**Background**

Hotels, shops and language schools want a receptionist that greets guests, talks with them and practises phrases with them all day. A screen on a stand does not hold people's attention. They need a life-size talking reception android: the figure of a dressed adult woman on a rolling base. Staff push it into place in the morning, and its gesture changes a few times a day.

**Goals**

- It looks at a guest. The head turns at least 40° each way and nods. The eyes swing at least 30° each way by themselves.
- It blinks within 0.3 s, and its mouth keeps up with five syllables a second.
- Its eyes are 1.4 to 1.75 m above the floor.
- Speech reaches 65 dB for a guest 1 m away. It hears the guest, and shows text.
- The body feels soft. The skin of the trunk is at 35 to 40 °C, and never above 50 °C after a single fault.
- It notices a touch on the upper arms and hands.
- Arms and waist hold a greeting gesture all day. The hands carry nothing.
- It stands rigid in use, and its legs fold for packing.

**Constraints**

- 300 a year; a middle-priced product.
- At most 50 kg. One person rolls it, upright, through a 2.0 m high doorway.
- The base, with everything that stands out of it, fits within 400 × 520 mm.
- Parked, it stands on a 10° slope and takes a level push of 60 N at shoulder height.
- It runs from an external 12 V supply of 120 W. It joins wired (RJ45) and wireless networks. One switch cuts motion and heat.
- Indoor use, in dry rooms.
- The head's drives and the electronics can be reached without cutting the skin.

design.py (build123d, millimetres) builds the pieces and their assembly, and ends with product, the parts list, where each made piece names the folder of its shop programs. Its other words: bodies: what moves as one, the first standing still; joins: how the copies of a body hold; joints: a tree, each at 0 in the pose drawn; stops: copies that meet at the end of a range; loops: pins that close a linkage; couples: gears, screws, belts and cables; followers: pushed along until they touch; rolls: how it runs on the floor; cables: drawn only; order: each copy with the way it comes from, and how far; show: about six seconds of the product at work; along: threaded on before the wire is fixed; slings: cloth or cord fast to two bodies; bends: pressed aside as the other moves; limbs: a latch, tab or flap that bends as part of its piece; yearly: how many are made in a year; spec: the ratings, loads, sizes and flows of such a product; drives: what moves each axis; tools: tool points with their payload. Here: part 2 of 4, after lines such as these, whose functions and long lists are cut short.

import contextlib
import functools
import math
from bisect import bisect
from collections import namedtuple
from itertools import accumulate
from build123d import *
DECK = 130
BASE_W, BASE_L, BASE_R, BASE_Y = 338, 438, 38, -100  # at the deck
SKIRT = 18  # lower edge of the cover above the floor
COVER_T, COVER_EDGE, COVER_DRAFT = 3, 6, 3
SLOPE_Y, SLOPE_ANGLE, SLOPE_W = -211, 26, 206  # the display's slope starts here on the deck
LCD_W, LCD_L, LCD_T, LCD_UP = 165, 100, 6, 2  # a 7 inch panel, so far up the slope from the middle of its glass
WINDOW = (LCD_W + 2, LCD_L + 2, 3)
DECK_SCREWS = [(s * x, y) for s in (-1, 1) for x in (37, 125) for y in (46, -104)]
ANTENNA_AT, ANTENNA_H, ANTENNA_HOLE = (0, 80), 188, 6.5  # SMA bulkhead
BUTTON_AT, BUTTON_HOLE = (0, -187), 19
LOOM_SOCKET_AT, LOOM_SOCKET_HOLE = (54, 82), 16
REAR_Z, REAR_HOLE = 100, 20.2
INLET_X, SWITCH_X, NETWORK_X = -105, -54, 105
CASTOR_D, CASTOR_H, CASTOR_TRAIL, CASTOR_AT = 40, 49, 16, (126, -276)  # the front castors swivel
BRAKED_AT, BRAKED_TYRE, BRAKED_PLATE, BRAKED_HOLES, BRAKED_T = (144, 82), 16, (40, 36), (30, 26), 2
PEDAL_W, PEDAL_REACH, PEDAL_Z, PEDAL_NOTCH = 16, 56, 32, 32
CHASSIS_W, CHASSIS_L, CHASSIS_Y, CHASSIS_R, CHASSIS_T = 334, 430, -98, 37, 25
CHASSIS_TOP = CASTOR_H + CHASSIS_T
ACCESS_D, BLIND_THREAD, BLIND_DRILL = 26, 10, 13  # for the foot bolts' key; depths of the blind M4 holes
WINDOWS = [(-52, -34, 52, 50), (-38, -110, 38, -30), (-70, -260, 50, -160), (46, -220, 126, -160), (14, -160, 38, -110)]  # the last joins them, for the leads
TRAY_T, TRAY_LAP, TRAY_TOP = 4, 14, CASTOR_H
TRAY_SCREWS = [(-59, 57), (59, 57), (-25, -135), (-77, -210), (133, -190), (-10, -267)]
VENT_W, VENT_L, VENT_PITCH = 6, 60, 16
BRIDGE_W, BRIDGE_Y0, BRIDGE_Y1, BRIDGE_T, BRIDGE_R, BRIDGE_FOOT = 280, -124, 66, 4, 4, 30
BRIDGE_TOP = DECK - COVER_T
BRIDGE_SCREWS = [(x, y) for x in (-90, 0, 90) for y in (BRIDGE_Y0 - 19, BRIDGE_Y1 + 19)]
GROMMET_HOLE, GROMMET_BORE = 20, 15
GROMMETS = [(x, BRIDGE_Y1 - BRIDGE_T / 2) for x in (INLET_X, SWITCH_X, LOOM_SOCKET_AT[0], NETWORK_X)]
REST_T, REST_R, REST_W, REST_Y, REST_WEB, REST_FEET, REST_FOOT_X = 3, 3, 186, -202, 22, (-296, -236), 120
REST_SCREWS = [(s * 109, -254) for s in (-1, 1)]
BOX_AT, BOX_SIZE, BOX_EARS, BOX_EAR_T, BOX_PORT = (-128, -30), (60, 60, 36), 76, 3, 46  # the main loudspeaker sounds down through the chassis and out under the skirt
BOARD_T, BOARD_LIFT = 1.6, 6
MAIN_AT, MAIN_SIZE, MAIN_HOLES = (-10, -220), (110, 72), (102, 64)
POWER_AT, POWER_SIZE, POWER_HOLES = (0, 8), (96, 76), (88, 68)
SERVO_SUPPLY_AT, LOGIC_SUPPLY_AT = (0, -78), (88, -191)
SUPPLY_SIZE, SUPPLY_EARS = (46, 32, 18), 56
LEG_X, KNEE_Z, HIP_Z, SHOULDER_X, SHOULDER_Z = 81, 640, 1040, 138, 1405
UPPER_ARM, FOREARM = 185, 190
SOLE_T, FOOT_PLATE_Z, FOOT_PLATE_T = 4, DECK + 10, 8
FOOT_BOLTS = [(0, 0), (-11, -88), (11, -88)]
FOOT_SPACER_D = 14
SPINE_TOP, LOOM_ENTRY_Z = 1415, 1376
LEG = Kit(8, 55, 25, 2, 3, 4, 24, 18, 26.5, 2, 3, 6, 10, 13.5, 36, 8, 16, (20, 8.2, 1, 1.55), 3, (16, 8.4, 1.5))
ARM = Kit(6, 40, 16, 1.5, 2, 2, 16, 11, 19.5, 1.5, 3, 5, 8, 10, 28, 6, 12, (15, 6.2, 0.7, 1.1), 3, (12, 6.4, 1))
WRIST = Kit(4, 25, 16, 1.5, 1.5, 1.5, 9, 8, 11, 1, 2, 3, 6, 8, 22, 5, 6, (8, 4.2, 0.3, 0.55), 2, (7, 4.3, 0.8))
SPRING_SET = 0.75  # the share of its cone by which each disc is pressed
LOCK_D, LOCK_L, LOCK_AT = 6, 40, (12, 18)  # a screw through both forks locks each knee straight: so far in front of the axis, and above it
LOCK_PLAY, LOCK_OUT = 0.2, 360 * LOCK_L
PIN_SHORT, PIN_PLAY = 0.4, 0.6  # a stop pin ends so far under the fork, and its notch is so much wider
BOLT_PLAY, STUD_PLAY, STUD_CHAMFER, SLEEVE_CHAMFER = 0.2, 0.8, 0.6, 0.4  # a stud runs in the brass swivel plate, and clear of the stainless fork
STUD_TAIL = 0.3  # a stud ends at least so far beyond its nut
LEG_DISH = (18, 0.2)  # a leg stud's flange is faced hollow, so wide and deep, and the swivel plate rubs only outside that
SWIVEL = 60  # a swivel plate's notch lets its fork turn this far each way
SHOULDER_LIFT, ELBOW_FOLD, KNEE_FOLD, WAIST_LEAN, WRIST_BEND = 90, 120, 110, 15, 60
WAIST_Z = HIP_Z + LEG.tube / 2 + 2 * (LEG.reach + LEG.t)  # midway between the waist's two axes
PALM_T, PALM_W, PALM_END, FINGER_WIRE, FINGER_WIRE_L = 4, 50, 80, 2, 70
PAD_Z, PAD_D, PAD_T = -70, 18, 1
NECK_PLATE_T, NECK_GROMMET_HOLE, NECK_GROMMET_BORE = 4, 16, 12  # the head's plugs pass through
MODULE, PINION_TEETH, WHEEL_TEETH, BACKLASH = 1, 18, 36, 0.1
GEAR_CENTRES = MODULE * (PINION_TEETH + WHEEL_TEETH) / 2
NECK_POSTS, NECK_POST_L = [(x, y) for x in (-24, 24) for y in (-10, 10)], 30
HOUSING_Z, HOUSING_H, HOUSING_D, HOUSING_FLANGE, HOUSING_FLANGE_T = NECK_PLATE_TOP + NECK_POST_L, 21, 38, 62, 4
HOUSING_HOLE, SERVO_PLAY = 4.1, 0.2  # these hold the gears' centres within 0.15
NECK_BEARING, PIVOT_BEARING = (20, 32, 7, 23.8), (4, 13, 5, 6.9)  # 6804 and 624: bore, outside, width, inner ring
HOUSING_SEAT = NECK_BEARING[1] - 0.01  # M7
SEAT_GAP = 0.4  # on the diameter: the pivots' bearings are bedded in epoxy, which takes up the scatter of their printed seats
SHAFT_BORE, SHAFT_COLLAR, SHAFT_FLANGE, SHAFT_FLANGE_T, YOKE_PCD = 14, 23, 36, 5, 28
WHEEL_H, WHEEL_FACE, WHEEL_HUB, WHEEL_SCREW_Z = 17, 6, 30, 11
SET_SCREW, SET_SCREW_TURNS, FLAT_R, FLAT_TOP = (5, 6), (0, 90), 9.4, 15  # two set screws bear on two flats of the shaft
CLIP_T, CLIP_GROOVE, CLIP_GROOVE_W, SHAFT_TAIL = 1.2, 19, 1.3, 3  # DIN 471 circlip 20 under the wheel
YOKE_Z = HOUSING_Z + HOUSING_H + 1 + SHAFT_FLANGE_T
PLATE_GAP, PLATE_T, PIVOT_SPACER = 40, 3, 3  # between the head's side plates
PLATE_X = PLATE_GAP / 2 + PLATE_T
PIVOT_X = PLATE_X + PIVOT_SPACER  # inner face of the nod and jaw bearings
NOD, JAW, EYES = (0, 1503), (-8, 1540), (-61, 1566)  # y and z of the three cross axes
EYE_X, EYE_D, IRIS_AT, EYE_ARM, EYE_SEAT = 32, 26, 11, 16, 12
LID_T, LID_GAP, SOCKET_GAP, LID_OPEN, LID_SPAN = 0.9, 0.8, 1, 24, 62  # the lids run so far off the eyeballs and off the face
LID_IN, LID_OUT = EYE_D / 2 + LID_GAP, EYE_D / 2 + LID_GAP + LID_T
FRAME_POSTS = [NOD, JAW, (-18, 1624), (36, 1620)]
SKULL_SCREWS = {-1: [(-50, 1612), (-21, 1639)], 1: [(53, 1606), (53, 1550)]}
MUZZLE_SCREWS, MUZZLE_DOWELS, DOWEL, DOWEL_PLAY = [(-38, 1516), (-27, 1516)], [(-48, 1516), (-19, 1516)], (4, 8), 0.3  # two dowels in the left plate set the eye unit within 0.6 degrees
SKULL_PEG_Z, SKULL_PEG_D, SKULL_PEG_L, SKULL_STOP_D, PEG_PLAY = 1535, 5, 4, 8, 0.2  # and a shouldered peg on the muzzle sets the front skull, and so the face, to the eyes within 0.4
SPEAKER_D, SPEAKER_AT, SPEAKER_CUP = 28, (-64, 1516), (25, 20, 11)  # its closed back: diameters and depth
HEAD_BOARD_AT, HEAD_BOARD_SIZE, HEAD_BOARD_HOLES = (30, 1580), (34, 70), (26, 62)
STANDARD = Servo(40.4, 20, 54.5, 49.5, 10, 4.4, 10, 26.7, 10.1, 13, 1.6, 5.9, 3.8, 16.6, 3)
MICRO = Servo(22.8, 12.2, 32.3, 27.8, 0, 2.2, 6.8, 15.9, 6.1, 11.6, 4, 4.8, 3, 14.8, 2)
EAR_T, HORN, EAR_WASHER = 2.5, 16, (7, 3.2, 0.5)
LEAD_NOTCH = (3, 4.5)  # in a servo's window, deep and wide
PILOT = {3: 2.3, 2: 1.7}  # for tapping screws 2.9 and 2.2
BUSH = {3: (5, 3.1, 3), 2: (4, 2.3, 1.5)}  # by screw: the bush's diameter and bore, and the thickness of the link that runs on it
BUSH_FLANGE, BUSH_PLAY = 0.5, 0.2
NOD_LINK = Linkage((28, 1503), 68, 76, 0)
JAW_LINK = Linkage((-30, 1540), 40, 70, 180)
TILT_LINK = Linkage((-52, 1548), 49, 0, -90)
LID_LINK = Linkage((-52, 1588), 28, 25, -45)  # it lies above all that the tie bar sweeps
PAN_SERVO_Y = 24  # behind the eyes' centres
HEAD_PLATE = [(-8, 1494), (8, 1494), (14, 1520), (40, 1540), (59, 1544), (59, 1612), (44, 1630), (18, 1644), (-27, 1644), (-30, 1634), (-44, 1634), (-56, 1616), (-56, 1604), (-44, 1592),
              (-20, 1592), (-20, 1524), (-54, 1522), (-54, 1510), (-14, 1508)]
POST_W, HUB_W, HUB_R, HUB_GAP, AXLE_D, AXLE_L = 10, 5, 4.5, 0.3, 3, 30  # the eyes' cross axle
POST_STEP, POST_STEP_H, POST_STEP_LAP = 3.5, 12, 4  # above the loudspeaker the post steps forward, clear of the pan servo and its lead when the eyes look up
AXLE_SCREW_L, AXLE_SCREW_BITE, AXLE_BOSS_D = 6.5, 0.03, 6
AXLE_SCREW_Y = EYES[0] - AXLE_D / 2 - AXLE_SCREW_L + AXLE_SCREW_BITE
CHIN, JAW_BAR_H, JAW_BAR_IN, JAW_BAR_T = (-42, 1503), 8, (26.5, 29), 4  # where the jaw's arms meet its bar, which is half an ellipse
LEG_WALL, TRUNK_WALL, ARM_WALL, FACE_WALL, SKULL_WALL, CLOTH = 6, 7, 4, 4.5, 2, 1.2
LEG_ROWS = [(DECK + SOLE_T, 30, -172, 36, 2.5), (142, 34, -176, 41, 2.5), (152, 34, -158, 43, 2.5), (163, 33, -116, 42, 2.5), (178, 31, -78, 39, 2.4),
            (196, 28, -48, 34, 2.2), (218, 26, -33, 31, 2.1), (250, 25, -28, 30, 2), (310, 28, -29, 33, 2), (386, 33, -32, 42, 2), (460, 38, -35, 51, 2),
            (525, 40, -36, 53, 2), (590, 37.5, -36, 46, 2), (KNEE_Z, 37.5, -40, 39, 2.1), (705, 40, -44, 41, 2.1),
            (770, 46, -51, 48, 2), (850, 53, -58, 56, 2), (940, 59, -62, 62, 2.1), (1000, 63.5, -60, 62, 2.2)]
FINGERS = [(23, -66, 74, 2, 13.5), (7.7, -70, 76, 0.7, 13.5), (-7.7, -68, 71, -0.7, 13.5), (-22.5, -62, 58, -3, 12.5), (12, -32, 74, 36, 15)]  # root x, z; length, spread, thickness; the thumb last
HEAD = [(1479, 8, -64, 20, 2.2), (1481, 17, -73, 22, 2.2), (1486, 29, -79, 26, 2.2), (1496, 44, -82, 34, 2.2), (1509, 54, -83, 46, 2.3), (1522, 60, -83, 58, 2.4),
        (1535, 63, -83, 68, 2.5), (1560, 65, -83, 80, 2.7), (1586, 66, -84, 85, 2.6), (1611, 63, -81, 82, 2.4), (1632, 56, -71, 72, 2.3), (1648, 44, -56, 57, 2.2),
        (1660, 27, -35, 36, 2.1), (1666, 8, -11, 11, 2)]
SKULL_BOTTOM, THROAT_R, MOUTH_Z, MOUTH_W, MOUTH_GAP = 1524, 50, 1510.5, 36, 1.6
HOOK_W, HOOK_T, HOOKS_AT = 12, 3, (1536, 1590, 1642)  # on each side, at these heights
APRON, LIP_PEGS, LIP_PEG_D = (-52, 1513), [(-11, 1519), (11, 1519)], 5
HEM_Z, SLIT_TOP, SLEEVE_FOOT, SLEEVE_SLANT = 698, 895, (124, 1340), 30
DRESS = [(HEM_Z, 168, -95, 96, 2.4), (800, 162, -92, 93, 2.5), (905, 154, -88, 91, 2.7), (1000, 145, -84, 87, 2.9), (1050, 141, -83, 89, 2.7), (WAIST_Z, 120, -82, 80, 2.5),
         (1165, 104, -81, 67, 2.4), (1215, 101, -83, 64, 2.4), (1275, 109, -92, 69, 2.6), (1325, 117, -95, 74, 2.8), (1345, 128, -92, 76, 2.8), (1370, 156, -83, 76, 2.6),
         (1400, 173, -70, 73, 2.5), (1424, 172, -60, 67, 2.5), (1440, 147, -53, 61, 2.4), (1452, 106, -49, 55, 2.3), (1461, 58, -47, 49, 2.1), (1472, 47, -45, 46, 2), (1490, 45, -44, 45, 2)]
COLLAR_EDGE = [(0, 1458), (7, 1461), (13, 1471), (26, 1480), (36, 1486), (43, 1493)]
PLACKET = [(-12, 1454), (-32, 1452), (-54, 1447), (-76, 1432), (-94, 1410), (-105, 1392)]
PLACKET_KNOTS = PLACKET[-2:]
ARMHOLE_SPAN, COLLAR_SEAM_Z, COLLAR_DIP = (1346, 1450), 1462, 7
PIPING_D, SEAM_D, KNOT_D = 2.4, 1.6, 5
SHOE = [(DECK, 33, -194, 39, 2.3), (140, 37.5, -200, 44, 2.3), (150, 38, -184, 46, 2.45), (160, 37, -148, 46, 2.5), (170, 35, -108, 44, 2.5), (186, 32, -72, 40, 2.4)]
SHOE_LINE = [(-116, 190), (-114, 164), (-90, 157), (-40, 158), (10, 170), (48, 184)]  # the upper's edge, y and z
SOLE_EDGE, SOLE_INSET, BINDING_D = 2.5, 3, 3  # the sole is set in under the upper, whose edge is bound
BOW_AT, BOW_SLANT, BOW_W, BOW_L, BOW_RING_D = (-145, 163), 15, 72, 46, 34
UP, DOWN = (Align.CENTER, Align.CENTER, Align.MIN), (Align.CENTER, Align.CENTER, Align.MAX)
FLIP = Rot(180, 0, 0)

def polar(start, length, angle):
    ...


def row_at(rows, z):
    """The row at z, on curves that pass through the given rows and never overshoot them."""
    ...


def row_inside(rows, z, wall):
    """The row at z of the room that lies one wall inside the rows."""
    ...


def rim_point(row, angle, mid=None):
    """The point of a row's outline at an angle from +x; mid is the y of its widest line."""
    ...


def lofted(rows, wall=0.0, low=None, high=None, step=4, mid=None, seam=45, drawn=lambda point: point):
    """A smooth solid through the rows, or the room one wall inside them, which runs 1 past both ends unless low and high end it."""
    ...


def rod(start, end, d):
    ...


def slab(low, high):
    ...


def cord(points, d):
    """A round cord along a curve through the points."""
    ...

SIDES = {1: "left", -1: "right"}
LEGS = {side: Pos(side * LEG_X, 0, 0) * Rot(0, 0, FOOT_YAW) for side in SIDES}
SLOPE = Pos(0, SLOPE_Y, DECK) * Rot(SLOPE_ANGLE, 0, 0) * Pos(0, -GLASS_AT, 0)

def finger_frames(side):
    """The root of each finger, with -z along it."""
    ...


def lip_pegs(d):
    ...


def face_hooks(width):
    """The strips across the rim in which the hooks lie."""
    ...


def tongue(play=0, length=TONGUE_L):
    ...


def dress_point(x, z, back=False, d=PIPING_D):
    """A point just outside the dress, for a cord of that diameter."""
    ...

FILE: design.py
def make_dress():
    outside, inside, seams = lofted(DRESS), lofted(DRESS, CLOTH), [hem(270), hem(90), collar_seam(), *map(armhole_seam, SIDES)]
    armhole = [polar(SLEEVE_FOOT, -12, 90 - SLEEVE_SLANT), polar(SLEEVE_FOOT, 140, 90 - SLEEVE_SLANT), (220, 1460), (220, 1329)]
    with BuildPart() as dress:
        add(outside)
        add(inside, mode=Mode.SUBTRACT)
        with BuildSketch(Plane.XZ) as sleeves:  # cap sleeves
            Polygon(*armhole, align=None)
            mirror(about=Plane.YZ)
        extrude(sleeves.sketch, amount=120, both=True, mode=Mode.SUBTRACT)
        with BuildSketch(Plane.YZ):  # side slits
            Polygon((-9, HEM_Z - 5), (13, HEM_Z - 5), (3, SLIT_TOP), (1, SLIT_TOP), align=None)
        extrude(amount=200, both=True, mode=Mode.SUBTRACT)
        with BuildSketch(Plane.XZ):  # the stand collar opens at the throat
            with BuildLine():
                Spline(COLLAR_EDGE)
                Spline([(-x, z) for x, z in COLLAR_EDGE])
                Line(COLLAR_EDGE[-1], (-COLLAR_EDGE[-1][0], COLLAR_EDGE[-1][1]))
            make_face()
        extrude(amount=80, mode=Mode.SUBTRACT)
        add(seams)
    return dress.part


def piping(points, knots=()):
    with BuildPart() as trim:
        add(cord(points, PIPING_D))
        for at in knots:
            with Locations(at):
                Sphere(KNOT_D / 2)
    return trim.part


def dress_rim(z, angle, d=PIPING_D):
    return rim_point(row_inside(DRESS, z, -d / 3), angle)


def hem(turn):
    """A corded seam down one slit, along the hem and up the other slit; turn is 270 in front and 90 behind."""
    slit = [(SLIT_TOP + 8, 87), (850, 85.5), (800, 84), (760, 83), (735, 82), (HEM_Z + 17, 80.5), (HEM_Z + 11, 77), (HEM_Z + 10, 71)]
    half = slit + [(HEM_Z + 10, a) for a in range(62, 0, -11)]
    return cord([dress_rim(z, turn - a) for z, a in half] + [dress_rim(z, turn + a) for z, a in half[::-1]], PIPING_D)


def collar_seam():
    return cord([dress_rim(COLLAR_SEAM_Z - COLLAR_DIP * max(-math.sin(math.radians(a)), 0) ** 2, a, 0) for a in range(-82, 263, 8)], SEAM_D)


def armhole_seam(side):
    """Where the cap sleeve is set in: up the front, over the shoulder and down the back."""
    low, top = ARMHOLE_SPAN
    x = side * row_at(DRESS, top)[1]
    heights = [low + (top - low) * math.sin(math.radians(a)) for a in range(0, 90, 3)]
    front, back = ([dress_point(x, z, rear, 0) for z in heights[:-2]] for rear in (False, True))
    return cord([*front, dress_rim(top, 90 - 90 * side, 0), *back[::-1]], SEAM_D)


def sleeve_piping(side):
    edge = [polar((SLEEVE_FOOT[0] - 8, SLEEVE_FOOT[1]), run, 90 - SLEEVE_SLANT) for run in (6, 20, 35, 50, 65, 80, 92, 100)]
    crown = Vector(side * (edge[-1][0] + 2.5), 3, edge[-1][1] + 4.5)
    return piping([*(dress_point(side * x, z) for x, z in edge), crown, *(dress_point(side * x, z, back=True) for x, z in edge[::-1])])


def make_collar_piping():
    front = [(x + 3, z - 4.5) for x, z in COLLAR_EDGE[1:5]]
    return piping([*(dress_point(x, z) for x, z in front), *(dress_rim(DRESS[-1][0] - 6, a) for a in range(0, 181, 30)), *(dress_point(-x, z) for x, z in front[::-1])])


def make_placket_piping():
    return piping([dress_point(x, z) for x, z in PLACKET], [dress_point(x, z, d=KNOT_D) for x, z in PLACKET_KNOTS])


def shoe_binding():
    """A cord along the upper's edge: from the heel along one side, across the throat and back."""
    line, side = Edge.make_spline([Vector(0, *at) for at in SHOE_LINE[1:]]), []
    for at in (line @ (k / 12) for k in range(11, 0, -1)):
        _, half, front, back, n = row_inside(SHOE, at.Z, BINDING_D / 6)
        side.append(Vector(half * (1 - abs((2 * at.Y - front - back) / (back - front)) ** n) ** (1 / n), at.Y, at.Z))
    throat = [Vector(x, SHOE_LINE[1][0] - 0.5, z) for x, z in ((18, 164.5), (0, 167.5))]
    half = [*side, throat[0]]
    return cord([*half, throat[1], *(Vector(-p.X, p.Y, p.Z) for p in half[::-1])], BINDING_D)


def make_shoe():
    outside, foot, binding = lofted(SHOE, step=2), lofted(LEG_ROWS, -0.3, low=DECK + SOLE_T, high=196, step=2), shoe_binding()
    rebate = slab(DECK, DECK + SOLE_EDGE) - lofted(SHOE, SOLE_INSET, DECK - 1, DECK + SOLE_EDGE + 1)
    with BuildPart() as shoe:
        add(outside)
        add(rebate, mode=Mode.SUBTRACT)
        with BuildSketch(Plane.YZ):
            with BuildLine():
                Line(*SHOE_LINE[:2])
                Spline(SHOE_LINE[1:])
                Polyline(SHOE_LINE[-1], (SHOE_LINE[-1][0], SHOE_LINE[0][1]), SHOE_LINE[0])
            make_face()
        extrude(amount=50, both=True, mode=Mode.SUBTRACT)
        add(foot, mode=Mode.SUBTRACT)
        add(binding)
        with Locations(*[(x, y, DECK) for x, y in FOOT_BOLTS]):
            Cylinder(FOOT_SPACER_D / 2 + 0.25, SOLE_T + 1, align=UP, mode=Mode.SUBTRACT)
    return shoe.part


def make_bow():
    loop = [(5, -8), (BOW_W / 2 - 4, -BOW_L / 2), (BOW_W / 2, 0), (BOW_W / 2 - 4, BOW_L / 2), (5, 8)]
    with BuildPart() as bow:
        with BuildSketch():
            Polygon(*loop, *[(-x, -y) for x, y in loop], align=None)
            fillet(vertices(), 3)
        extrude(amount=-16)
        with BuildSketch(Plane.XZ):  # it lies over the vamp
            with Locations((0, -70)):
                Circle(70)
                Circle(66, mode=Mode.SUBTRACT)
        extrude(amount=BOW_L, both=True, mode=Mode.INTERSECT)
        with Locations((0, 0, -1)):
            Box(14, 20, 5)
    return bow.part


def make_buckle():
    with BuildPart() as buckle:
        Torus(BOW_RING_D / 2, 1.5)
    return buckle.part


def make_hair_clip():
    with BuildPart() as clip:
        with BuildSketch():
            SlotOverall(44, 6)
            with Locations((16, 0)):
                Circle(5)
        extrude(amount=3)
        with Locations(*[(x, 0, 3) for x in (-16, -8, 0, 8, 16)]):  # a row of beads
            Sphere(2.4)
    return clip.part


# ---------------------------------------------------------------- Skeleton
def base_of(kit):
    """From a fork's axis to the outside of its base."""
    return kit.reach + kit.t


def seat_of(kit):
    """From a fork's axis to the end of the tube on whose stud it swivels."""
    return base_of(kit) + kit.plate + kit.flange_t


def outer_inside(kit):
    return kit.inside + 2 * (kit.t + kit.washer)


def disc_cone(kit):
    """What is left of a disc spring's cone, as set."""
    _, _, t, free = kit.spring
    return (1 - SPRING_SET) * (free - t)


def spring_stack(kit):
    return 2 * (disc_cone(kit) + kit.nested * kit.spring[2])


def cheek(kit, stops, fold=None):
    """A fork's cheek, its base toward +y. Heels meet the other fork's base at the stops: one at straight and perhaps one at fold, or one each way."""
    rise = kit.reach - kit.r + math.sqrt(kit.r ** 2 - (kit.r - kit.washer) ** 2)
    with BuildSketch() as outline:
        Circle(kit.eye)
        Rectangle(2 * kit.eye, base_of(kit), align=(Align.CENTER, Align.MIN))
        if stops == 0:
            Polygon(polar((0, 0), kit.eye, 235), (0.4 * kit.eye, -rise), (kit.eye, -rise), (kit.eye, 0), (0, 0), align=None)
        elif stops:
            heel = [polar(polar((0, 0), rise, stops - 90), u * kit.eye, stops) for u in ((0.3, 0.6) if stops < 45 else (0.1, 0.4))] + [(kit.eye, 0.3 * kit.eye)]
            Polygon(*heel, *[(-u, v) for u, v in heel[::-1]], align=None)
        if fold:
            toe = [polar(polar((0, 0), rise, fold - 90), u * kit.eye, fold) for u in (0.1, 0.5)]
            Polygon(*[(-u, v) for u, v in ((kit.eye, kit.eye), *toe[::-1], polar((0, 0), kit.eye, -60), (0, 0))], align=None)
        Circle((kit.bolt + BOLT_PLAY) / 2, mode=Mode.SUBTRACT)
    return outline.sketch


def fork(kit, inside, stops=None, fold=None):
    """A U of sheet: the cross bolt lies on x, the base toward +z, with a hole for a stud or for the welding jig's pin. It is drawn as its bolt holds it."""
    outline = Plane.YZ * cheek(kit, stops, fold)
    with BuildPart() as part:
        with BuildSketch(Plane.XZ):
            with Locations((0, kit.reach - 40)):
                RectangleRounded(inside + 2 * kit.t, 80 + 2 * kit.t, kit.r + kit.t)
                RectangleRounded(inside, 80, kit.r, mode=Mode.SUBTRACT)
        extrude(amount=2 * kit.eye, both=True)
        extrude(outline, amount=inside, both=True, mode=Mode.INTERSECT)
        with Locations((0, 0, base_of(kit))):
            Hole((kit.bolt + STUD_PLAY) / 2, kit.t)
    return part.part


def make_leg_outer_fork():
    return fork(LEG, outer_inside(LEG))


def make_leg_inner_fork():
    return fork(LEG, LEG.inside, 0)


def make_knee_outer_fork():
    """Two lines of holes for the lock, tapped in one cheek: turned round, it serves the other knee."""
    blank, half = make_leg_outer_fork(), outer_inside(LEG) / 2
    with BuildPart() as part:
        add(blank)
        for x, d in ((-half - LEG.t, LOCK_D), (half, LOCK_D + LOCK_PLAY)):  # M6
            with BuildSketch(across(x)):
                with Locations(*[(s * LOCK_AT[0], LOCK_AT[1]) for s in SIDES]):
                    Circle(d / 2)
            extrude(amount=LEG.t, mode=Mode.SUBTRACT)
    return part.part


def make_knee_inner_fork():
    blank = make_leg_inner_fork()
    with BuildPart() as part:
        add(blank)
        with BuildSketch(across(0)):  # the lock passes through the heels
            with Locations((LOCK_AT[0], -LOCK_AT[1])):
                Circle((LOCK_D + LOCK_PLAY) / 2)
        extrude(amount=LEG.inside, both=True, mode=Mode.SUBTRACT)
    return part.part


def make_waist_fork():
    return fork(LEG, LEG.inside, WAIST_LEAN)


def make_arm_outer_fork():
    return fork(ARM, outer_inside(ARM))


def make_elbow_fork():
    return fork(ARM, ARM.inside, 0)


def make_shoulder_fork():
    return fork(ARM, ARM.inside, 0, SHOULDER_LIFT)


def make_wrist_outer_fork():
    return fork(WRIST, outer_inside(WRIST))


def make_wrist_inner_fork():
    return fork(WRIST, WRIST.inside, WRIST_BEND)


def stud_sizes(kit):
    """Stud length, spigot diameter and length."""
    length = math.ceil(kit.plate + kit.t + kit.thrust[2] + spring_stack(kit) + LOCK_NUT[kit.bolt][2] + STUD_TAIL)
    return length, kit.tube - 2 * kit.wall - 0.2, kit.tube / 2


def stud(kit, dish=None):
    """Welded into a tube's end; a fork's swivel plate turns on its flange, in which the stop pin stands."""
    length, spigot, spigot_l = stud_sizes(kit)
    with BuildPart() as part:
        Cylinder(kit.flange / 2, kit.flange_t, align=DOWN)
        Cylinder(spigot / 2, kit.flange_t + spigot_l, align=DOWN)
        Cylinder(kit.bolt / 2, length, align=UP)
        chamfer([part.edges().filter_by(GeomType.CIRCLE).sort_by(Axis.Z)[k] for k in (0, -1)], STUD_CHAMFER)
        if dish:
            with BuildSketch(Plane.XZ):
                Polygon((kit.bolt / 2, 0), (kit.bolt / 2, -dish[1]), (dish[0] / 2, 0), align=None)
            revolve(axis=Axis.Z, mode=Mode.SUBTRACT)
        with Locations((0, -kit.pin_r)):
            Hole(kit.pin / 2, kit.flange_t)
    return part.part


def make_leg_stud():
    return stud(LEG, LEG_DISH)


def make_arm_stud():
    return stud(ARM)


def make_wrist_stud():
    return stud(WRIST)


def ring(outside, bore, height):
    with BuildPart() as part:
        with BuildSketch():
            Circle(outside / 2)
            Circle(bore / 2, mode=Mode.SUBTRACT)
        extrude(amount=height)
    return part.part


def friction_washer(kit):
    return ring(2 * kit.eye, kit.bolt + 2 * BOLT_PLAY, kit.washer)


def swivel_plate(kit):
    """Silver brazed under a fork: its face is the friction face, and the ends of its notch meet the stud's stop pin."""
    half = SWIVEL - math.degrees(PIN_PLAY / 2 / kit.pin_r)
    with BuildPart() as part:
        with BuildSketch():
            Circle(kit.flange / 2)
            Circle((kit.bolt + BOLT_PLAY) / 2, mode=Mode.SUBTRACT)
            SlotArc(Edge.make_circle(kit.pin_r, start_angle=90 - half, end_angle=90 + half), kit.pin + PIN_PLAY, mode=Mode.SUBTRACT)
            Polygon(*[polar((0, 0), r, 90 + a) for r, a in ((kit.pin_r, -half), (2 * kit.flange, -half), (2 * kit.flange, half), (kit.pin_r, half), (kit.pin_r, 0))], align=None, mode=Mode.SUBTRACT)
        extrude(amount=kit.plate)
    return part.part


def sleeve(kit):
    blank = ring(kit.sleeve, kit.bolt + BOLT_PLAY, kit.inside)
    with BuildPart() as part:
        add(blank)
        chamfer(part.edges().filter_by(GeomType.CIRCLE).group_by(SortBy.RADIUS)[-1], SLEEVE_CHAMFER)
    return part.part


def make_leg_sleeve():
    return sleeve(LEG)


def make_arm_sleeve():
    return sleeve(ARM)


def make_wrist_sleeve():
    return sleeve(WRIST)


def make_leg_friction_washer():
    return friction_washer(LEG)


def make_arm_friction_washer():
    return friction_washer(ARM)


def make_wrist_friction_washer():
    return friction_washer(WRIST)


def make_leg_swivel_plate():
    return swivel_plate(LEG)


def make_arm_swivel_plate():
    return swivel_plate(ARM)


def make_wrist_swivel_plate():
    return swivel_plate(WRIST)


SHOULDER_BAR_IN = 8  # the two half bars leave the spine's bore open for the loom
SPINE_FOOT = WAIST_Z + 2 * base_of(LEG)
TUBES = {"Shin tube": (LEG, KNEE_Z - base_of(LEG) - FOOT_PLATE_Z - FOOT_PLATE_T), "Thigh tube": (LEG, HIP_Z - seat_of(LEG) - KNEE_Z - base_of(LEG)),
         "Pelvis bar": (LEG, 2 * (LEG_X - seat_of(LEG))), "Spine": (LEG, SPINE_TOP - SPINE_FOOT), "Shoulder bar": (ARM, SHOULDER_X - seat_of(ARM) - SHOULDER_BAR_IN),
         "Upper arm tube": (ARM, UPPER_ARM - seat_of(ARM) - base_of(ARM)), "Forearm tube": (ARM, FOREARM - base_of(ARM) - seat_of(WRIST))}


def tube(name):
    kit, length = TUBES[name]
    return ring(kit.tube, kit.tube - 2 * kit.wall, length)


def make_shin_tube():
    return tube("Shin tube")


def make_thigh_tube():
    return tube("Thigh tube")


def make_pelvis_bar():
    return tube("Pelvis bar")


def make_shoulder_bar():
    return tube("Shoulder bar")


def make_upper_arm_tube():
    return tube("Upper arm tube")


def make_forearm_tube():
    return tube("Forearm tube")


def make_spine():
    blank = tube("Spine")
    with BuildPart() as spine:
        add(blank)
        with Locations(Pos(0, 0, SHOULDER_Z - SPINE_FOOT) * Rot(0, 90, 0)):
            Cylinder((ARM.tube + BOLT_PLAY) / 2, LEG.tube + 2, mode=Mode.SUBTRACT)
        with Locations(Pos(0, 0, LOOM_ENTRY_Z - SPINE_FOOT) * Rot(-90, 0, 0)):
            Cylinder(NECK_GROMMET_HOLE / 2, LEG.tube, align=UP, mode=Mode.SUBTRACT)
    return spine.part


def foot_outline():
    with BuildSketch() as outline:
        Polygon((-19, 19), (-21, -100), (21, -100), (19, 19), align=None)
        fillet(outline.vertices(), 11)
    return outline.sketch


def make_foot_plate():
    outline = foot_outline()
    with BuildPart() as plate:
        extrude(outline, amount=FOOT_PLATE_T, dir=(0, 0, 1))
        with Locations(*FOOT_BOLTS):
            Hole(4)  # M8
    return plate.part


def make_foot_spacer():
    return ring(FOOT_SPACER_D, 8.5, FOOT_PLATE_Z - BRIDGE_TOP)


PALM_PLANE = Plane.XZ.offset(FINGER_WIRE / 2 - 0.03)  # the wires are brazed along its face


def make_palm_plate():
    edge = [(WRIST.inside / 2 + WRIST.t, -base_of(WRIST)), (13, -26), (PALM_W / 2, -50), (PALM_W / 2, -PALM_END)]
    with BuildPart() as plate:
        with BuildSketch(PALM_PLANE):
            Polygon(*[(-x, z) for x, z in edge], *edge[::-1], align=None)
            fillet(vertices().sort_by(Axis.Y)[:6], 3)
        extrude(amount=PALM_T)
    return plate.part


def make_finger_wire():
    with BuildPart() as wire:
        Cylinder(FINGER_WIRE / 2, FINGER_WIRE_L, align=UP)
    return wire.part


def finger_wire_places(side):
    return [frame * Pos(0, 0, 6 - f[2]) for frame, f in zip(finger_frames(side), FINGERS)]


def make_touch_pad():
    with BuildPart() as pad:
        with BuildSketch(PALM_PLANE.offset(PALM_T)):
            with Locations((0, PAD_Z)):
                Circle(PAD_D / 2)
        extrude(amount=PAD_T)
    return pad.part


# ---------------------------------------------------------------- Neck
def ear_holes(servo):
    mid = servo.end - servo.length / 2
    return [(mid + s * servo.along / 2, y) for s in (-1, 1) for y in sorted({-servo.across / 2, servo.across / 2})]


def servo_cutout(servo, hole):
    """The window for a servo's case, its screw holes, and a notch for its lead. Where one screw stands in the lead's way, the servo goes in to one side and is then slid home."""
    deep, wide = LEAD_NOTCH
    aside = 0 if servo.across else wide
    with BuildSketch() as cutout:
        with Locations((servo.end - servo.length / 2, aside / 2)):
            Rectangle(servo.length + 0.5, servo.width + SERVO_PLAY + aside)
        with Locations((servo.end, aside)):
            Rectangle(2 * deep, wide)
        with Locations(*ear_holes(servo)):
            Circle(hole / 2)
    return cutout.sketch


def make_neck_plate():
    window = Pos(0, GEAR_CENTRES) * servo_cutout(STANDARD, 3)
    with BuildPart() as plate:
        with BuildSketch():
            with Locations((-5, 12)):
                RectangleRounded(74, 62, 6)
            add(window, mode=Mode.SUBTRACT)
            Circle(NECK_GROMMET_HOLE / 2, mode=Mode.SUBTRACT)
            with Locations(*NECK_POSTS):
                Circle(2, mode=Mode.SUBTRACT)  # M4
        extrude(amount=NECK_PLATE_T)
    return plate.part


def make_neck_housing():
    outside, width = HOUSING_SEAT, NECK_BEARING[2]
    with BuildPart() as housing:
        Cylinder(HOUSING_FLANGE / 2, HOUSING_FLANGE_T, align=UP)
        Cylinder(HOUSING_D / 2, HOUSING_H, align=UP)
        Hole(outside / 2 - 1.5)
        with Locations((0, 0, 0), (0, 0, HOUSING_H - width)):
            Cylinder(outside / 2, width, align=UP, mode=Mode.SUBTRACT)
        chamfer([e for e in housing.edges().filter_by(GeomType.CIRCLE) if abs(e.radius - outside / 2) < 0.01 and not 1 < e.center().Z < HOUSING_H - 1], 0.3)
        with Locations(*NECK_POSTS):
            Hole(HOUSING_HOLE / 2)
    return housing.part


def make_neck_spacer():
    return ring(SHAFT_COLLAR, NECK_BEARING[0] + 0.1, HOUSING_H - 2 * NECK_BEARING[2])


YOKE_SCREWS = [polar((0, 0), YOKE_PCD / 2, a) for a in range(0, 360, 90)]
YOKE_PILOT, YOKE_T = 17, 6


def make_neck_shaft():
    journal = WHEEL_H + HOUSING_H
    with BuildPart() as shaft:
        with Locations((0, 0, -SHAFT_TAIL)):
            Cylinder(NECK_BEARING[0] / 2, SHAFT_TAIL + journal, align=UP)
        for d, low, high in ((SHAFT_COLLAR, journal, 1), (SHAFT_FLANGE, journal + 1, SHAFT_FLANGE_T), (YOKE_PILOT, journal + 1 + SHAFT_FLANGE_T, 2)):
            with Locations((0, 0, low)):
                Cylinder(d / 2, high, align=UP)
        chamfer(shaft.edges().filter_by(GeomType.CIRCLE).sort_by(Axis.Z)[0], 0.5)
        Hole(SHAFT_BORE / 2)
        with Locations(*YOKE_SCREWS):
            Hole(1.5)  # M3
        with BuildSketch():  # the circlip's groove
            Circle(NECK_BEARING[0])
            Circle(CLIP_GROOVE / 2, mode=Mode.SUBTRACT)
        extrude(amount=-CLIP_GROOVE_W, mode=Mode.SUBTRACT)
        with Locations(*[Rot(0, 0, turn) * Pos(0, -FLAT_R, FLAT_TOP) for turn in SET_SCREW_TURNS]):
            Box(10, 2, FLAT_TOP + SHAFT_TAIL, align=(Align.CENTER, Align.MAX, Align.MAX), mode=Mode.SUBTRACT)
    return shaft.part


def teeth(count):
    """Involute teeth of 20 degrees, a tooth on +x."""
    pitch = MODULE * count / 2
    base, tip, root = pitch * math.cos(math.radians(20)), pitch + MODULE, pitch - 1.25 * MODULE
    unwound = lambda r: math.degrees(math.tan(a := math.acos(min(base / r, 1))) - a)
    half = lambda r: 90 / count - math.degrees(BACKLASH / 2 / pitch) + unwound(pitch) - unwound(r)
    radii = [root + (tip - root) * k / 5 for k in range(6)]
    with BuildSketch() as gear:
        with BuildLine():
            for k in range(count):
                at = 360 / count * k
                rising, falling = [polar((0, 0), r, at - half(r)) for r in radii], [polar((0, 0), r, at + half(r)) for r in radii[::-1]]
                Spline(rising)
                RadiusArc(rising[-1], falling[0], -tip)
                Spline(falling)
                RadiusArc(falling[-1], polar((0, 0), root, at + 360 / count - half(root)), -root)
        make_face()
    return gear.sketch


def make_neck_wheel():
    outline = teeth(WHEEL_TEETH)
    with BuildPart() as wheel:
        extrude(outline, amount=WHEEL_FACE, dir=(0, 0, 1))
        Cylinder(WHEEL_HUB / 2, WHEEL_H - 1, align=UP)
        Cylinder(SHAFT_COLLAR / 2, WHEEL_H, align=UP)
        Hole(NECK_BEARING[0] / 2 + 0.025)
        with Locations(*[Rot(0, 0, turn) * Pos(0, 0, WHEEL_SCREW_Z) * Rot(90, 0, 0) for turn in SET_SCREW_TURNS]):
            Cylinder(SET_SCREW[0] / 2, WHEEL_HUB, align=UP, mode=Mode.SUBTRACT)  # M5
    return wheel.part


def across(x):
    """A sketch plane at x, on which the sketch's x and y are the product's y and z."""
    return Plane.YZ.offset(x)


def bearing_seats(at):
    """Seats for a pair of 624 bearings, put in from outside against a lip."""
    _, outside, width, _ = PIVOT_BEARING
    return [rod((s * x0, *at), (s * (PIVOT_X + width + 2), *at), d) for s in SIDES for x0, d in ((PIVOT_X, outside + SEAT_GAP), (PLATE_X, outside - 3))]


ARM_IN, ARM_OUT = PIVOT_X - 1, PIVOT_X + PIVOT_BEARING[2] + 1  # the faces of the yoke's and the jaw's arms
NOD_LINK_X, JAW_LINK_X = PLATE_GAP / 2 - STANDARD.horn, -PLATE_X - STANDARD.horn  # the faces on which the links lie
TILT_LINK_X, LID_LINK_X = PLATE_X + MICRO.horn, PLATE_GAP / 2 - MICRO.horn


def make_neck_yoke():
    seats = bearing_seats(NOD)
    with BuildPart() as yoke:
        with BuildSketch(across(ARM_IN)):
            with Locations(NOD):
                Circle(10)
                Rectangle(20, NOD[1] - YOKE_Z, align=(Align.CENTER, Align.MAX))
        extrude(amount=ARM_OUT - ARM_IN)
        mirror(about=Plane.YZ)
        with BuildSketch(Plane.XY.offset(YOKE_Z)):
            Rectangle(2 * ARM_OUT, 20)
            Circle(SHAFT_FLANGE / 2 + 2)
        extrude(amount=YOKE_T)
        with BuildSketch(across(NOD_LINK_X)):  # the nod's link pulls against this lever
            Polygon((9, YOKE_Z), (20, YOKE_Z), (NOD_LINK.pin[0] + 4, NOD_LINK.pin[1] - 2), (NOD_LINK.pin[0] - 4, NOD_LINK.pin[1] + 2), (9, YOKE_Z + YOKE_T + 2), align=None)
            with Locations(NOD_LINK.pin):
                Circle(5)
                Circle(PILOT[3] / 2, mode=Mode.SUBTRACT)
        extrude(amount=8)
        add(seats, mode=Mode.SUBTRACT)
        with Locations((0, 0, YOKE_Z + YOKE_T)):
            Hole(YOKE_PILOT / 2 + 0.1, YOKE_T)
            with Locations(*YOKE_SCREWS):
                Hole(1.7, YOKE_T)
    return yoke.part


# ---------------------------------------------------------------- Head
def horn_pin(linkage):
    return polar(linkage.pin, linkage.length, linkage.slant)


def servo_axis(linkage):
    return polar(horn_pin(linkage), -HORN, linkage.horn)


def head_plate(servos, holes=(), dowels=()):
    """A side plate, lying flat: its x and y are the product's y and z. Holes for the skull, muzzle and frame are common to both."""
    windows = [Pos(*servo_axis(linkage)) * Rot(0, 0, -90) * servo_cutout(servo, servo.screw) for servo, linkage in servos]
    with BuildPart() as plate:
        with BuildSketch():
            Polygon(*HEAD_PLATE, align=None)
            fillet(vertices(), 4)
            add(windows, mode=Mode.SUBTRACT)
            for spots, d in ((FRAME_POSTS, 4.3), (MUZZLE_SCREWS, 3.2), ([*SKULL_SCREWS[-1], *SKULL_SCREWS[1], *holes], 3), (dowels, DOWEL[0])):
                for at in spots:
                    with Locations(at):
                        Circle(d / 2, mode=Mode.SUBTRACT)
        extrude(amount=PLATE_T)
    return plate.part


def corners(at, pitch):
    return [(at[0] + a * pitch[0] / 2, at[1] + b * pitch[1] / 2) for a in (-1, 1) for b in (-1, 1)]


def make_left_head_plate():
    return head_plate([(STANDARD, NOD_LINK), (MICRO, TILT_LINK), (MICRO, LID_LINK)], dowels=MUZZLE_DOWELS)


def make_right_head_plate():
    return head_plate([(STANDARD, JAW_LINK)], corners(HEAD_BOARD_AT, HEAD_BOARD_HOLES))


def make_pivot_spacer():
    return ring(6.5, 4.2, PIVOT_SPACER)


def bush(screw):
    """A link runs on it; the screw draws it tight on the horn or lever."""
    d, bore, link_t = BUSH[screw]
    with BuildPart() as part:
        Cylinder(d / 2 - 0.025, link_t + BUSH_PLAY, align=UP)
        with Locations((0, 0, link_t + BUSH_PLAY)):
            Cylinder(d / 2 + 1, BUSH_FLANGE, align=UP)
        Hole(bore / 2)
    return part.part


def make_large_pivot_bush():
    return bush(3)


def make_small_pivot_bush():
    return bush(2)

def link(linkage, screw):
    d, _, thickness = BUSH[screw]
    with BuildPart() as part:
        with BuildSketch():
            SlotCenterPoint((linkage.length / 2, 0), (0, 0), d + 2 * thickness)
            with Locations((0, 0), (linkage.length, 0)):
                Circle(d / 2, mode=Mode.SUBTRACT)
        extrude(amount=thickness)
    return part.part


def make_nod_link():
    return link(NOD_LINK, 3)


def make_jaw_link():
    return link(JAW_LINK, 3)


def make_tilt_link():
    return link(TILT_LINK, 2)


def make_lid_link():
    return link(LID_LINK, 2)


TIE_PINS, TIE_SLOT = [(-EYE_X, 0), (0, PAN_SERVO_Y), (EYE_X, 0)], 1.6


def make_tie_bar():
    """It keeps both eyes parallel. The servo's pin works in a slot, so that the three pins can't bind."""
    d, _, thickness = BUSH[2]
    with BuildPart() as bar:
        with BuildSketch():
            for end in TIE_PINS[::2]:
                SlotCenterPoint((end[0] / 2, PAN_SERVO_Y / 2), end, 4)
            with Locations(*TIE_PINS[::2]):
                Circle(d / 2 + thickness)
                Circle(d / 2, mode=Mode.SUBTRACT)
            with Locations(TIE_PINS[1]):
                SlotCenterToCenter(TIE_SLOT, d + 0.1 + 2 * thickness, rotation=90)
                SlotCenterToCenter(TIE_SLOT, d + 0.1, rotation=90, mode=Mode.SUBTRACT)
        extrude(amount=thickness)
    return bar.part


def jaw_bar():
    with BuildPart() as bar:
        with BuildSketch(Plane.XY.offset(CHIN[1])):
            with Locations((0, CHIN[0])):
                Ellipse(*(inner + JAW_BAR_T for inner in JAW_BAR_IN))
                Ellipse(*JAW_BAR_IN, mode=Mode.SUBTRACT)
                Rectangle(80, 40, align=(Align.CENTER, Align.MIN), mode=Mode.SUBTRACT)
        extrude(amount=JAW_BAR_H / 2, both=True)
    return bar.part


def make_jaw():
    seats, bar = bearing_seats(JAW), jaw_bar() + tongue()
    with BuildPart() as jaw:
        with BuildSketch(across(PIVOT_X)):
            SlotCenterPoint(((JAW[0] + CHIN[0]) / 2, (JAW[1] + CHIN[1]) / 2), CHIN, 10)
        extrude(amount=ARM_OUT - PIVOT_X)
        with BuildSketch(across(ARM_IN)):
            with Locations(JAW):
                Circle(9.5)
        extrude(amount=ARM_OUT - ARM_IN)
        mirror(about=Plane.YZ)
        add(bar)
        with BuildSketch(across(-ARM_OUT)):  # lever for the link
            SlotCenterPoint(((JAW[0] + JAW_LINK.pin[0]) / 2, JAW[1]), JAW_LINK.pin, 11)
        extrude(amount=ARM_OUT - PIVOT_X)
        with BuildSketch(across(JAW_LINK_X)):
            with Locations(JAW_LINK.pin):
                Circle(4.5)
        extrude(amount=-JAW_LINK_X - ARM_OUT)
        add([*seats, rod((JAW_LINK_X, *JAW_LINK.pin), (-PLATE_X, *JAW_LINK.pin), PILOT[3])], mode=Mode.SUBTRACT)
    return jaw.part


def make_muzzle():
    """Between the side plates: it holds the loudspeaker behind the mouth, and on its post the eyes' cross axle."""
    y, z = SPEAKER_AT
    front, deep = y - 2, 6.5
    apron = row_inside(HEAD, SKULL_PEG_Z, FACE_WALL + SKULL_WALL)[2] + PEG_PLAY / 2
    with BuildPart() as muzzle:
        with BuildSketch(Plane.XZ.offset(-front)):
            with Locations((0, z)):
                Circle(SPEAKER_D / 2 + 2)
                Rectangle(PLATE_GAP, 10)
            Polygon((-13, z + 8), (13, z + 8), (POST_W / 2, z + 27), (POST_W / 2, EYES[1]), (-POST_W / 2, EYES[1]), (-POST_W / 2, z + 27), align=None)
        extrude(amount=-deep)
        with Locations((0, front, z + SPEAKER_D / 2 + 2 + POST_STEP_H / 2)):
            Box(POST_W, POST_STEP, POST_STEP_H + 2 * POST_STEP_LAP, align=(Align.CENTER, Align.MAX, Align.CENTER))
            with Locations((0, deep)):
                Box(PLATE_GAP, POST_STEP, POST_STEP_H, align=(Align.CENTER, Align.MAX, Align.CENTER), mode=Mode.SUBTRACT)
        with BuildSketch(across(-PLATE_GAP / 2)):
            with Locations((y, z)):
                Rectangle(MUZZLE_DOWELS[1][0] + 5 - y, 10, align=(Align.MIN, Align.CENTER))
            with Locations(*MUZZLE_SCREWS):
                Circle(PILOT[3] / 2, mode=Mode.SUBTRACT)
        rail = extrude(amount=(PLATE_GAP - SPEAKER_D) / 2 - 0.3)
        mirror(rail, about=Plane.YZ)
        add([rod((0, *at), (PLATE_X, *at), DOWEL[0] + DOWEL_PLAY) for at in MUZZLE_DOWELS], mode=Mode.SUBTRACT)
        for d, end in ((SKULL_STOP_D, apron), (SKULL_PEG_D, apron - SKULL_PEG_L)):
            add(rod((0, y, SKULL_PEG_Z), (0, end, SKULL_PEG_Z), d))
        chamfer(muzzle.edges().sort_by(Axis.Y)[0], 0.8)
        with BuildSketch(across(0)):
            with Locations(EYES):
                Circle(HUB_R + 0.7)
        extrude(amount=POST_W / 2, both=True)
        add(rod((0, *EYES), (0, AXLE_SCREW_Y + 0.5, EYES[1]), AXLE_BOSS_D))  # a screw in this boss bears on the axle
        add(rod((0, *EYES), (0, AXLE_SCREW_Y, EYES[1]), PILOT[2]), mode=Mode.SUBTRACT)
        add([rod((0, y, z), (0, y + 10, z), SPEAKER_D + 0.2), rod((0, y - 5, z), (0, y, z), SPEAKER_D - 4), rod((-POST_W, *EYES), (POST_W, *EYES), AXLE_D + 0.1)], mode=Mode.SUBTRACT)
    return muzzle.part


SHELF_T = BUSH[3][2]
PAN_SERVO = Pos(0, EYES[0] + PAN_SERVO_Y, EYES[1] - EYE_SEAT) * Rot(0, 0, -90)


def make_eye_cradle():
    """It tilts on the cross axle, and carries both eyes and their pan servo."""
    y, z = EYES
    hub_x, window = POST_W / 2 + HUB_GAP, PAN_SERVO * servo_cutout(MICRO, PILOT[2])
    with BuildPart() as cradle:
        with BuildSketch(Plane.XY.offset(z - EYE_SEAT)):
            Polygon((hub_x, y - 4), (EYE_X, y - 4), (TILT_LINK_X, y), (TILT_LINK_X, y + 13), (14, y + 16), (14, y + 38), (9, y + 46), (0, y + 46), (0, y + 11.5), (hub_x, y + 11.5), align=None)
            with Locations((EYE_X, y)):
                Circle(TILT_LINK_X - EYE_X)
        extrude(amount=-SHELF_T)
        with BuildSketch(across(hub_x)):
            Polygon((y - 4, z - EYE_SEAT), (y + 9, z - EYE_SEAT), (y + 4, z), (y - 4, z), align=None)
            with Locations(EYES):
                Circle(HUB_R)
                Circle(AXLE_D / 2 + 0.1, mode=Mode.SUBTRACT)
        extrude(amount=HUB_W)
        mirror(about=Plane.YZ)
        with BuildSketch(across(TILT_LINK_X)):  # lever for the tilt link
            with Locations(TILT_LINK.pin):
                Circle(3)
                Rectangle(6, 4, align=(Align.CENTER, Align.MIN))
                Circle(PILOT[2] / 2, mode=Mode.SUBTRACT)
        extrude(amount=-6)
        with BuildSketch(Plane.XY.offset(z - EYE_SEAT)):  # bosses for the servo's screws
            with Locations(*[tuple((PAN_SERVO * Pos(at)).position)[:2] for at in ear_holes(MICRO)]):
                Rectangle(6, 6)
        extrude(amount=-SHELF_T - 1.5)
        extrude(window, amount=-SHELF_T - 1.5, mode=Mode.SUBTRACT)
        with Locations(*[(s * EYE_X, y, z - EYE_SEAT) for s in SIDES]):
            Hole(BUSH[3][0] / 2 + 0.1, SHELF_T)
    return cradle.part


def make_eyeball():
    arm_top = MICRO.horn - EYE_SEAT
    with BuildPart() as eye:
        Sphere(EYE_D / 2, rotation=(0, 0, 90))
        with Locations((0, 0, BUSH_PLAY / 2 - EYE_SEAT)):  # flats for the iris, the tie bar and the shelf
            Box(EYE_D + 1, 2 * IRIS_AT, EYE_D + 1, align=UP, mode=Mode.INTERSECT)
        with BuildSketch(Plane.XY.offset(arm_top)):
            SlotCenterPoint((0, EYE_ARM - 4), (0, EYE_ARM), 6)
            with Locations((0, EYE_ARM)):
                Circle(PILOT[2] / 2, mode=Mode.SUBTRACT)
        extrude(amount=-5.5)
        with Locations((0, 0, -EYE_SEAT)):
            Cylinder(PILOT[3] / 2, 8, align=UP, mode=Mode.SUBTRACT)
    return eye.part


def make_iris():
    with BuildPart() as iris:
        Sphere(EYE_D / 2)
        split(bisect_by=Plane.XY.offset(IRIS_AT))
    return iris.part


def make_eyelids():
    """Both upper lids on one bridge, turning on the eyes' cross axle."""
    hub_x, lever = POST_W / 2 + HUB_W + 2 * HUB_GAP, math.degrees(math.atan2(LID_LINK.pin[1] - EYES[1], LID_LINK.pin[0] - EYES[0]))
    edge = Plane((0, *EYES), x_dir=(1, 0, 0), z_dir=(0, -math.sin(math.radians(LID_OPEN)), -math.cos(math.radians(LID_OPEN))))
    on = lambda r, a: polar((EYE_X, 0), r, a)
    with BuildPart() as lids:
        with BuildSketch(edge):
            with BuildLine():
                ThreePointArc(on(LID_IN, 168), on(LID_IN, 90), on(LID_IN, 24))
                ThreePointArc(on(LID_OUT, 24), on(LID_OUT, 90), on(LID_OUT, 150))
                Line(on(LID_IN, 24), on(LID_OUT, 24))
                Polyline(on(LID_OUT, 150), (hub_x + 2, on(LID_OUT, 150)[1]), (hub_x + 2, on(LID_IN, 168)[1]), on(LID_IN, 168))
            make_face()
        revolve(axis=Axis((0, *EYES), (-1, 0, 0)), revolution_arc=LID_SPAN)
        with BuildSketch(across(hub_x)):
            SlotCenterPoint(polar(EYES, 3.5, lever), EYES, 2 * HUB_R)
            with Locations(EYES):
                Circle(AXLE_D / 2 + 0.1, mode=Mode.SUBTRACT)
        extrude(amount=HUB_W)
        with BuildSketch(across(0)):
            with Locations(polar(EYES, 8.5, lever)):
                Circle(2.5)
        extrude(amount=hub_x + 1)
        mirror(about=Plane.YZ)
        with BuildSketch(across(LID_LINK_X)):
            start = polar(EYES, 8.7, lever)
            SlotCenterPoint(((start[0] + LID_LINK.pin[0]) / 2, (start[1] + LID_LINK.pin[1]) / 2), LID_LINK.pin, 5.2)
            with Locations(LID_LINK.pin):
                Circle(PILOT[2] / 2, mode=Mode.SUBTRACT)
        extrude(amount=5.2)
    return lids.part


LUG_W, LUG_T, LUG_DRAFT, DRIVER_HOLE = 9, 2, 0.5, 7
SKULL_MIDDLE, SKULL_TAPER = 1590, 0.00025  # the shells narrow by about 1 degree from their parting


def skull_form(half):
    """The front (-1) or rear (+1) shell: its outside and inside, the lugs that lie on the side plates, the side cores' pins, and the openings along the pull."""
    under, low = (FACE_WALL, APRON[1]) if half < 0 else (0, SKULL_BOTTOM)
    drafted = lambda p: p - Vector(p.X, 0, p.Z - SKULL_MIDDLE) * (half * p.Y * SKULL_TAPER)
    form = lambda wall, low: lofted(HEAD, wall, low, HEAD[-1][0] - wall, 2, 0, -90 * half, drafted)
    middle, lugs, pins = form(under + SKULL_WALL / 2, low + 1), [], {s: [] for s in SIDES}
    for s in SIDES:
        for y, z in SKULL_SCREWS[half]:
            tip = Plane((s * (PLATE_X + LUG_T / 2), y - half * LUG_W / 2, z), x_dir=(1, 0, 0), z_dir=(0, half, 0))
            lugs.append(extrude(tip * Rectangle(LUG_T - 0.15, LUG_W), amount=70, taper=-LUG_DRAFT) & middle)
            pins[s].append(rod((s * (PLATE_X - 1), y, z), (s * 100, y, z), 3.4) + rod((s * (PLATE_X + LUG_T), y, z), (s * 100, y, z), DRIVER_HOLE))
    with BuildPart() as openings:
        with BuildSketch(Plane.XZ.offset(-40 * half)):
            if half < 0:  # window for the eyes
                with Locations((0, EYES[1] - 3)):
                    RectangleRounded(100, 44, 12)
            else:  # vents
                with Locations((0, 1578)):
                    with GridLocations(9, 1, 5, 1):
                        SlotOverall(30, 4, rotation=90)
        extrude(amount=-50 * half)
        if half < 0:  # only an apron hangs down in front, and carries the upper lip; the face's hooks lie in notches of the rim
            with Locations((0, APRON[0], SKULL_BOTTOM)):
                Box(200, 100, 20, align=(Align.CENTER, Align.MIN, Align.MAX))
            add([*lip_pegs(LIP_PEG_D), face_hooks(HOOK_W + 1), rod((0, -95, SKULL_PEG_Z), (0, -70, SKULL_PEG_Z), SKULL_PEG_D + PEG_PLAY)])
    return form(under, low), form(under + SKULL_WALL, low - 1), lugs, pins, openings.part


def skull(half):
    outside, inside, lugs, pins, openings = skull_form(half)
    with BuildPart() as shell:
        add(outside)
        add(inside, mode=Mode.SUBTRACT)
        Box(200, 120, 4000, align=(Align.CENTER, Align.MIN if half > 0 else Align.MAX, Align.CENTER), mode=Mode.INTERSECT)
        add(lugs)
        add([openings, *pins[1], *pins[-1]], mode=Mode.SUBTRACT)
    return shell.part


def make_front_skull():
    return skull(-1)


def make_rear_skull():
    return skull(1)


def board(size, holes):
    with BuildPart() as part:
        with BuildSketch():
            RectangleRounded(*size, 2)
            with GridLocations(*holes, 2, 2):
                Circle(1.6, mode=Mode.SUBTRACT)
        extrude(amount=BOARD_T)
    return part.part


def make_head_board():
    return board(HEAD_BOARD_SIZE, HEAD_BOARD_HOLES)


# ---------------------------------------------------------------- Base
def make_power_board():
    return board(POWER_SIZE, POWER_HOLES)


def cover_form(inset, low):
    """The base cover's outside, or with inset its inside, from the deck down to low."""
    with BuildPart() as form:
        with BuildSketch(Plane.XY.offset(DECK)):
            with Locations((0, BASE_Y)):
                RectangleRounded(BASE_W - 2 * inset, BASE_L - 2 * inset, BASE_R - inset)
        extrude(amount=low - DECK, taper=-COVER_DRAFT)  # the walls lean for the forming tool
        if inset:
            split(bisect_by=Plane.XY.offset(DECK - inset), keep=Keep.BOTTOM)
        with BuildSketch(Plane(SLOPE).offset(-inset)):
            Rectangle(SLOPE_W + 2 * inset, 200)
        extrude(amount=70, taper=-COVER_DRAFT, mode=Mode.SUBTRACT)
        hollow = [e for e in form.edges() if abs((SLOPE.inverse() * Pos(e.center())).position.Z + inset) < 0.01 and abs(e.center().X) > 50]
        fillet([e for e in form.edges() if e.bounding_box().min.Z > low + 1 and e not in hollow], COVER_EDGE - inset)
    return form.part


FOOT_SPOTS = [tuple((LEGS[s] * Pos(x, y)).position)[:2] for s in SIDES for x, y in FOOT_BOLTS]
DECK_HOLES = [*((at, FOOT_SPACER_D + 1) for at in FOOT_SPOTS), *((at, 4.5) for at in DECK_SCREWS), (ANTENNA_AT, ANTENNA_HOLE), (BUTTON_AT, BUTTON_HOLE + 0.2), (LOOM_SOCKET_AT, LOOM_SOCKET_HOLE + 0.2)]
REAR_WALL = Pos(0, BASE_Y + BASE_L / 2, DECK) * Rot(COVER_DRAFT - 90, 0, 0) * Pos(0, DECK - REAR_Z, 0)  # +z points out
# Place, diameter and depth
REAR_HOLES = [*((REAR_WALL * Pos(x, 0), REAR_HOLE, COVER_T + 1) for x in (INLET_X, SWITCH_X, NETWORK_X)), *((REAR_WALL * Pos(s * BRAKED_AT[0], REAR_Z - PEDAL_Z + 2), PEDAL_NOTCH, 16) for s in SIDES)]
LCD = SLOPE * Pos(0, LCD_UP)


def make_base_cover():
    outside, inside = cover_form(0, SKIRT), cover_form(COVER_T, SKIRT - 1)
    with BuildPart() as cover:
        add(outside)
        add(inside, mode=Mode.SUBTRACT)
        for at, d in DECK_HOLES:
            with Locations((*at, DECK)):
                Hole(d / 2, COVER_T + 1)
        for place, d, depth in REAR_HOLES:
            with Locations(place):
                Hole(d / 2, depth)
        with BuildSketch(Plane(LCD)):
            RectangleRounded(*WINDOW)
        extrude(amount=COVER_T + 1, both=True, mode=Mode.SUBTRACT)
    return cover.part


CASTORS, BRAKED_CASTORS = ([(s * x, y) for s in (-1, 1)] for x, y in (CASTOR_AT, BRAKED_AT))
CASTOR_SCREWS = [spot for at in BRAKED_CASTORS for spot in corners(at, BRAKED_HOLES)]
BOARD_SCREWS = corners(MAIN_AT, MAIN_HOLES) + corners(POWER_AT, POWER_HOLES)
SUPPLY_SCREWS = [(x + s * SUPPLY_EARS / 2, y) for x, y in (SERVO_SUPPLY_AT, LOGIC_SUPPLY_AT) for s in (-1, 1)]
BOX_SCREWS = [(BOX_AT[0], BOX_AT[1] + s * BOX_EARS / 2) for s in (-1, 1)]
ACCESS = [(*(LEGS[s] * Pos(0, y)).position, w) for s in SIDES for y, w in ((0, ACCESS_D), (FOOT_BOLTS[1][1], 2 * ACCESS_D))]


def windows(lap, joined=()):
    """The chassis's windows, grown by lap, with round corners."""
    with BuildSketch() as outline:
        for x0, y0, x1, y1 in (*WINDOWS, *joined):
            with Locations(((x0 + x1) / 2, (y0 + y1) / 2)):
                Rectangle(x1 - x0 + 2 * lap, y1 - y0 + 2 * lap)
        fillet(vertices(), 5)
    return outline.sketch


def make_chassis():
    """The plate whose weight keeps the figure upright."""
    openings = windows(0)
    with BuildPart() as plate:
        with BuildSketch():
            with Locations((0, CHASSIS_Y)):
                RectangleRounded(CHASSIS_W, CHASSIS_L, CHASSIS_R)
            add(openings, mode=Mode.SUBTRACT)
            for x, y, _, width in ACCESS:  # for the foot bolts and their key
                with Locations((x, y)):
                    Circle(width / 2, mode=Mode.SUBTRACT)
            for spots, d in (([BOX_AT], BOX_PORT), ([*CASTORS, *BRIDGE_SCREWS, *REST_SCREWS], 8)):  # M8
                with Locations(*spots):
                    Circle(d / 2, mode=Mode.SUBTRACT)
        extrude(amount=CHASSIS_T)
        with Locations(*TRAY_SCREWS, *CASTOR_SCREWS, *[Pos(*at, CHASSIS_T) * FLIP for at in BOX_SCREWS]):
            Cylinder(2, BLIND_THREAD, align=UP, mode=Mode.SUBTRACT)  # M4
            Cylinder(3.3 / 2, BLIND_DRILL, align=UP, mode=Mode.SUBTRACT)
    return plate.part


def make_tray():
    """It carries boards and converters, and their heat out. Nothing on it needs routine service: the fuses reset themselves, and software comes by the network."""
    outline = windows(TRAY_LAP, [(WINDOWS[1][0], WINDOWS[2][3], WINDOWS[1][2], WINDOWS[1][1])])
    with BuildPart() as tray:
        with BuildSketch():
            add(outline)
            with Locations(MAIN_AT, POWER_AT):
                with GridLocations(1, VENT_PITCH, 1, 3):
                    SlotOverall(VENT_L, VENT_W, mode=Mode.SUBTRACT)
            for spots, d in ((TRAY_SCREWS, 4.5), (SUPPLY_SCREWS, 4), (BOARD_SCREWS, 3)):  # M4 and M3
                with Locations(*spots):
                    Circle(d / 2, mode=Mode.SUBTRACT)
        extrude(amount=TRAY_T)
    return tray.part


def make_foot_bridge():
    """A hat section that takes the foot bolts, so that the cover carries no load."""
    t = BRIDGE_T / 2
    low, high, front, rear = CHASSIS_TOP + t, BRIDGE_TOP - t, BRIDGE_Y0 + t, BRIDGE_Y1 - t
    with BuildPart() as bridge:
        with BuildLine(across(0)) as line:
            FilletPolyline((BRIDGE_Y0 - BRIDGE_FOOT, low), (front, low), (front, high), (rear, high), (rear, low), (BRIDGE_Y1 + BRIDGE_FOOT, low), radius=BRIDGE_R + t)
        with BuildSketch(Plane((0, BRIDGE_Y0 - BRIDGE_FOOT, low), x_dir=(1, 0, 0), z_dir=(0, 1, 0))):
            Rectangle(BRIDGE_W, BRIDGE_T)
        sweep(path=line.wire())
        for spots, d, z in ((FOOT_SPOTS, 9, BRIDGE_TOP), (DECK_SCREWS, 4, BRIDGE_TOP), (BRIDGE_SCREWS, 9, CHASSIS_TOP + BRIDGE_T)):
            with Locations(*[(*at, z) for at in spots]):
                Hole(d / 2, BRIDGE_T)
        with Locations(*[Pos(*at, REAR_Z) * Rot(90, 0, 0) for at in GROMMETS]):
            Cylinder(GROMMET_HOLE / 2, BRIDGE_T + 1, mode=Mode.SUBTRACT)
    return bridge.part


def rest_cheek():
    """The rest from the side, y and z. Its top lies against the cover's underside."""
    crease = SLOPE_Y + COVER_T * math.tan(math.radians(SLOPE_ANGLE / 2))
    front, rear = REST_FEET
    root, web = CHASSIS_TOP + REST_T + REST_R, BRIDGE_TOP - REST_WEB
    return [(REST_Y, web), (REST_Y, BRIDGE_TOP), (crease, BRIDGE_TOP), (front, BRIDGE_TOP - (crease - front) * math.tan(math.radians(SLOPE_ANGLE))), (front, root), (rear, root), (rear, root + REST_T), (REST_Y - 3 * REST_T - REST_R, web)]
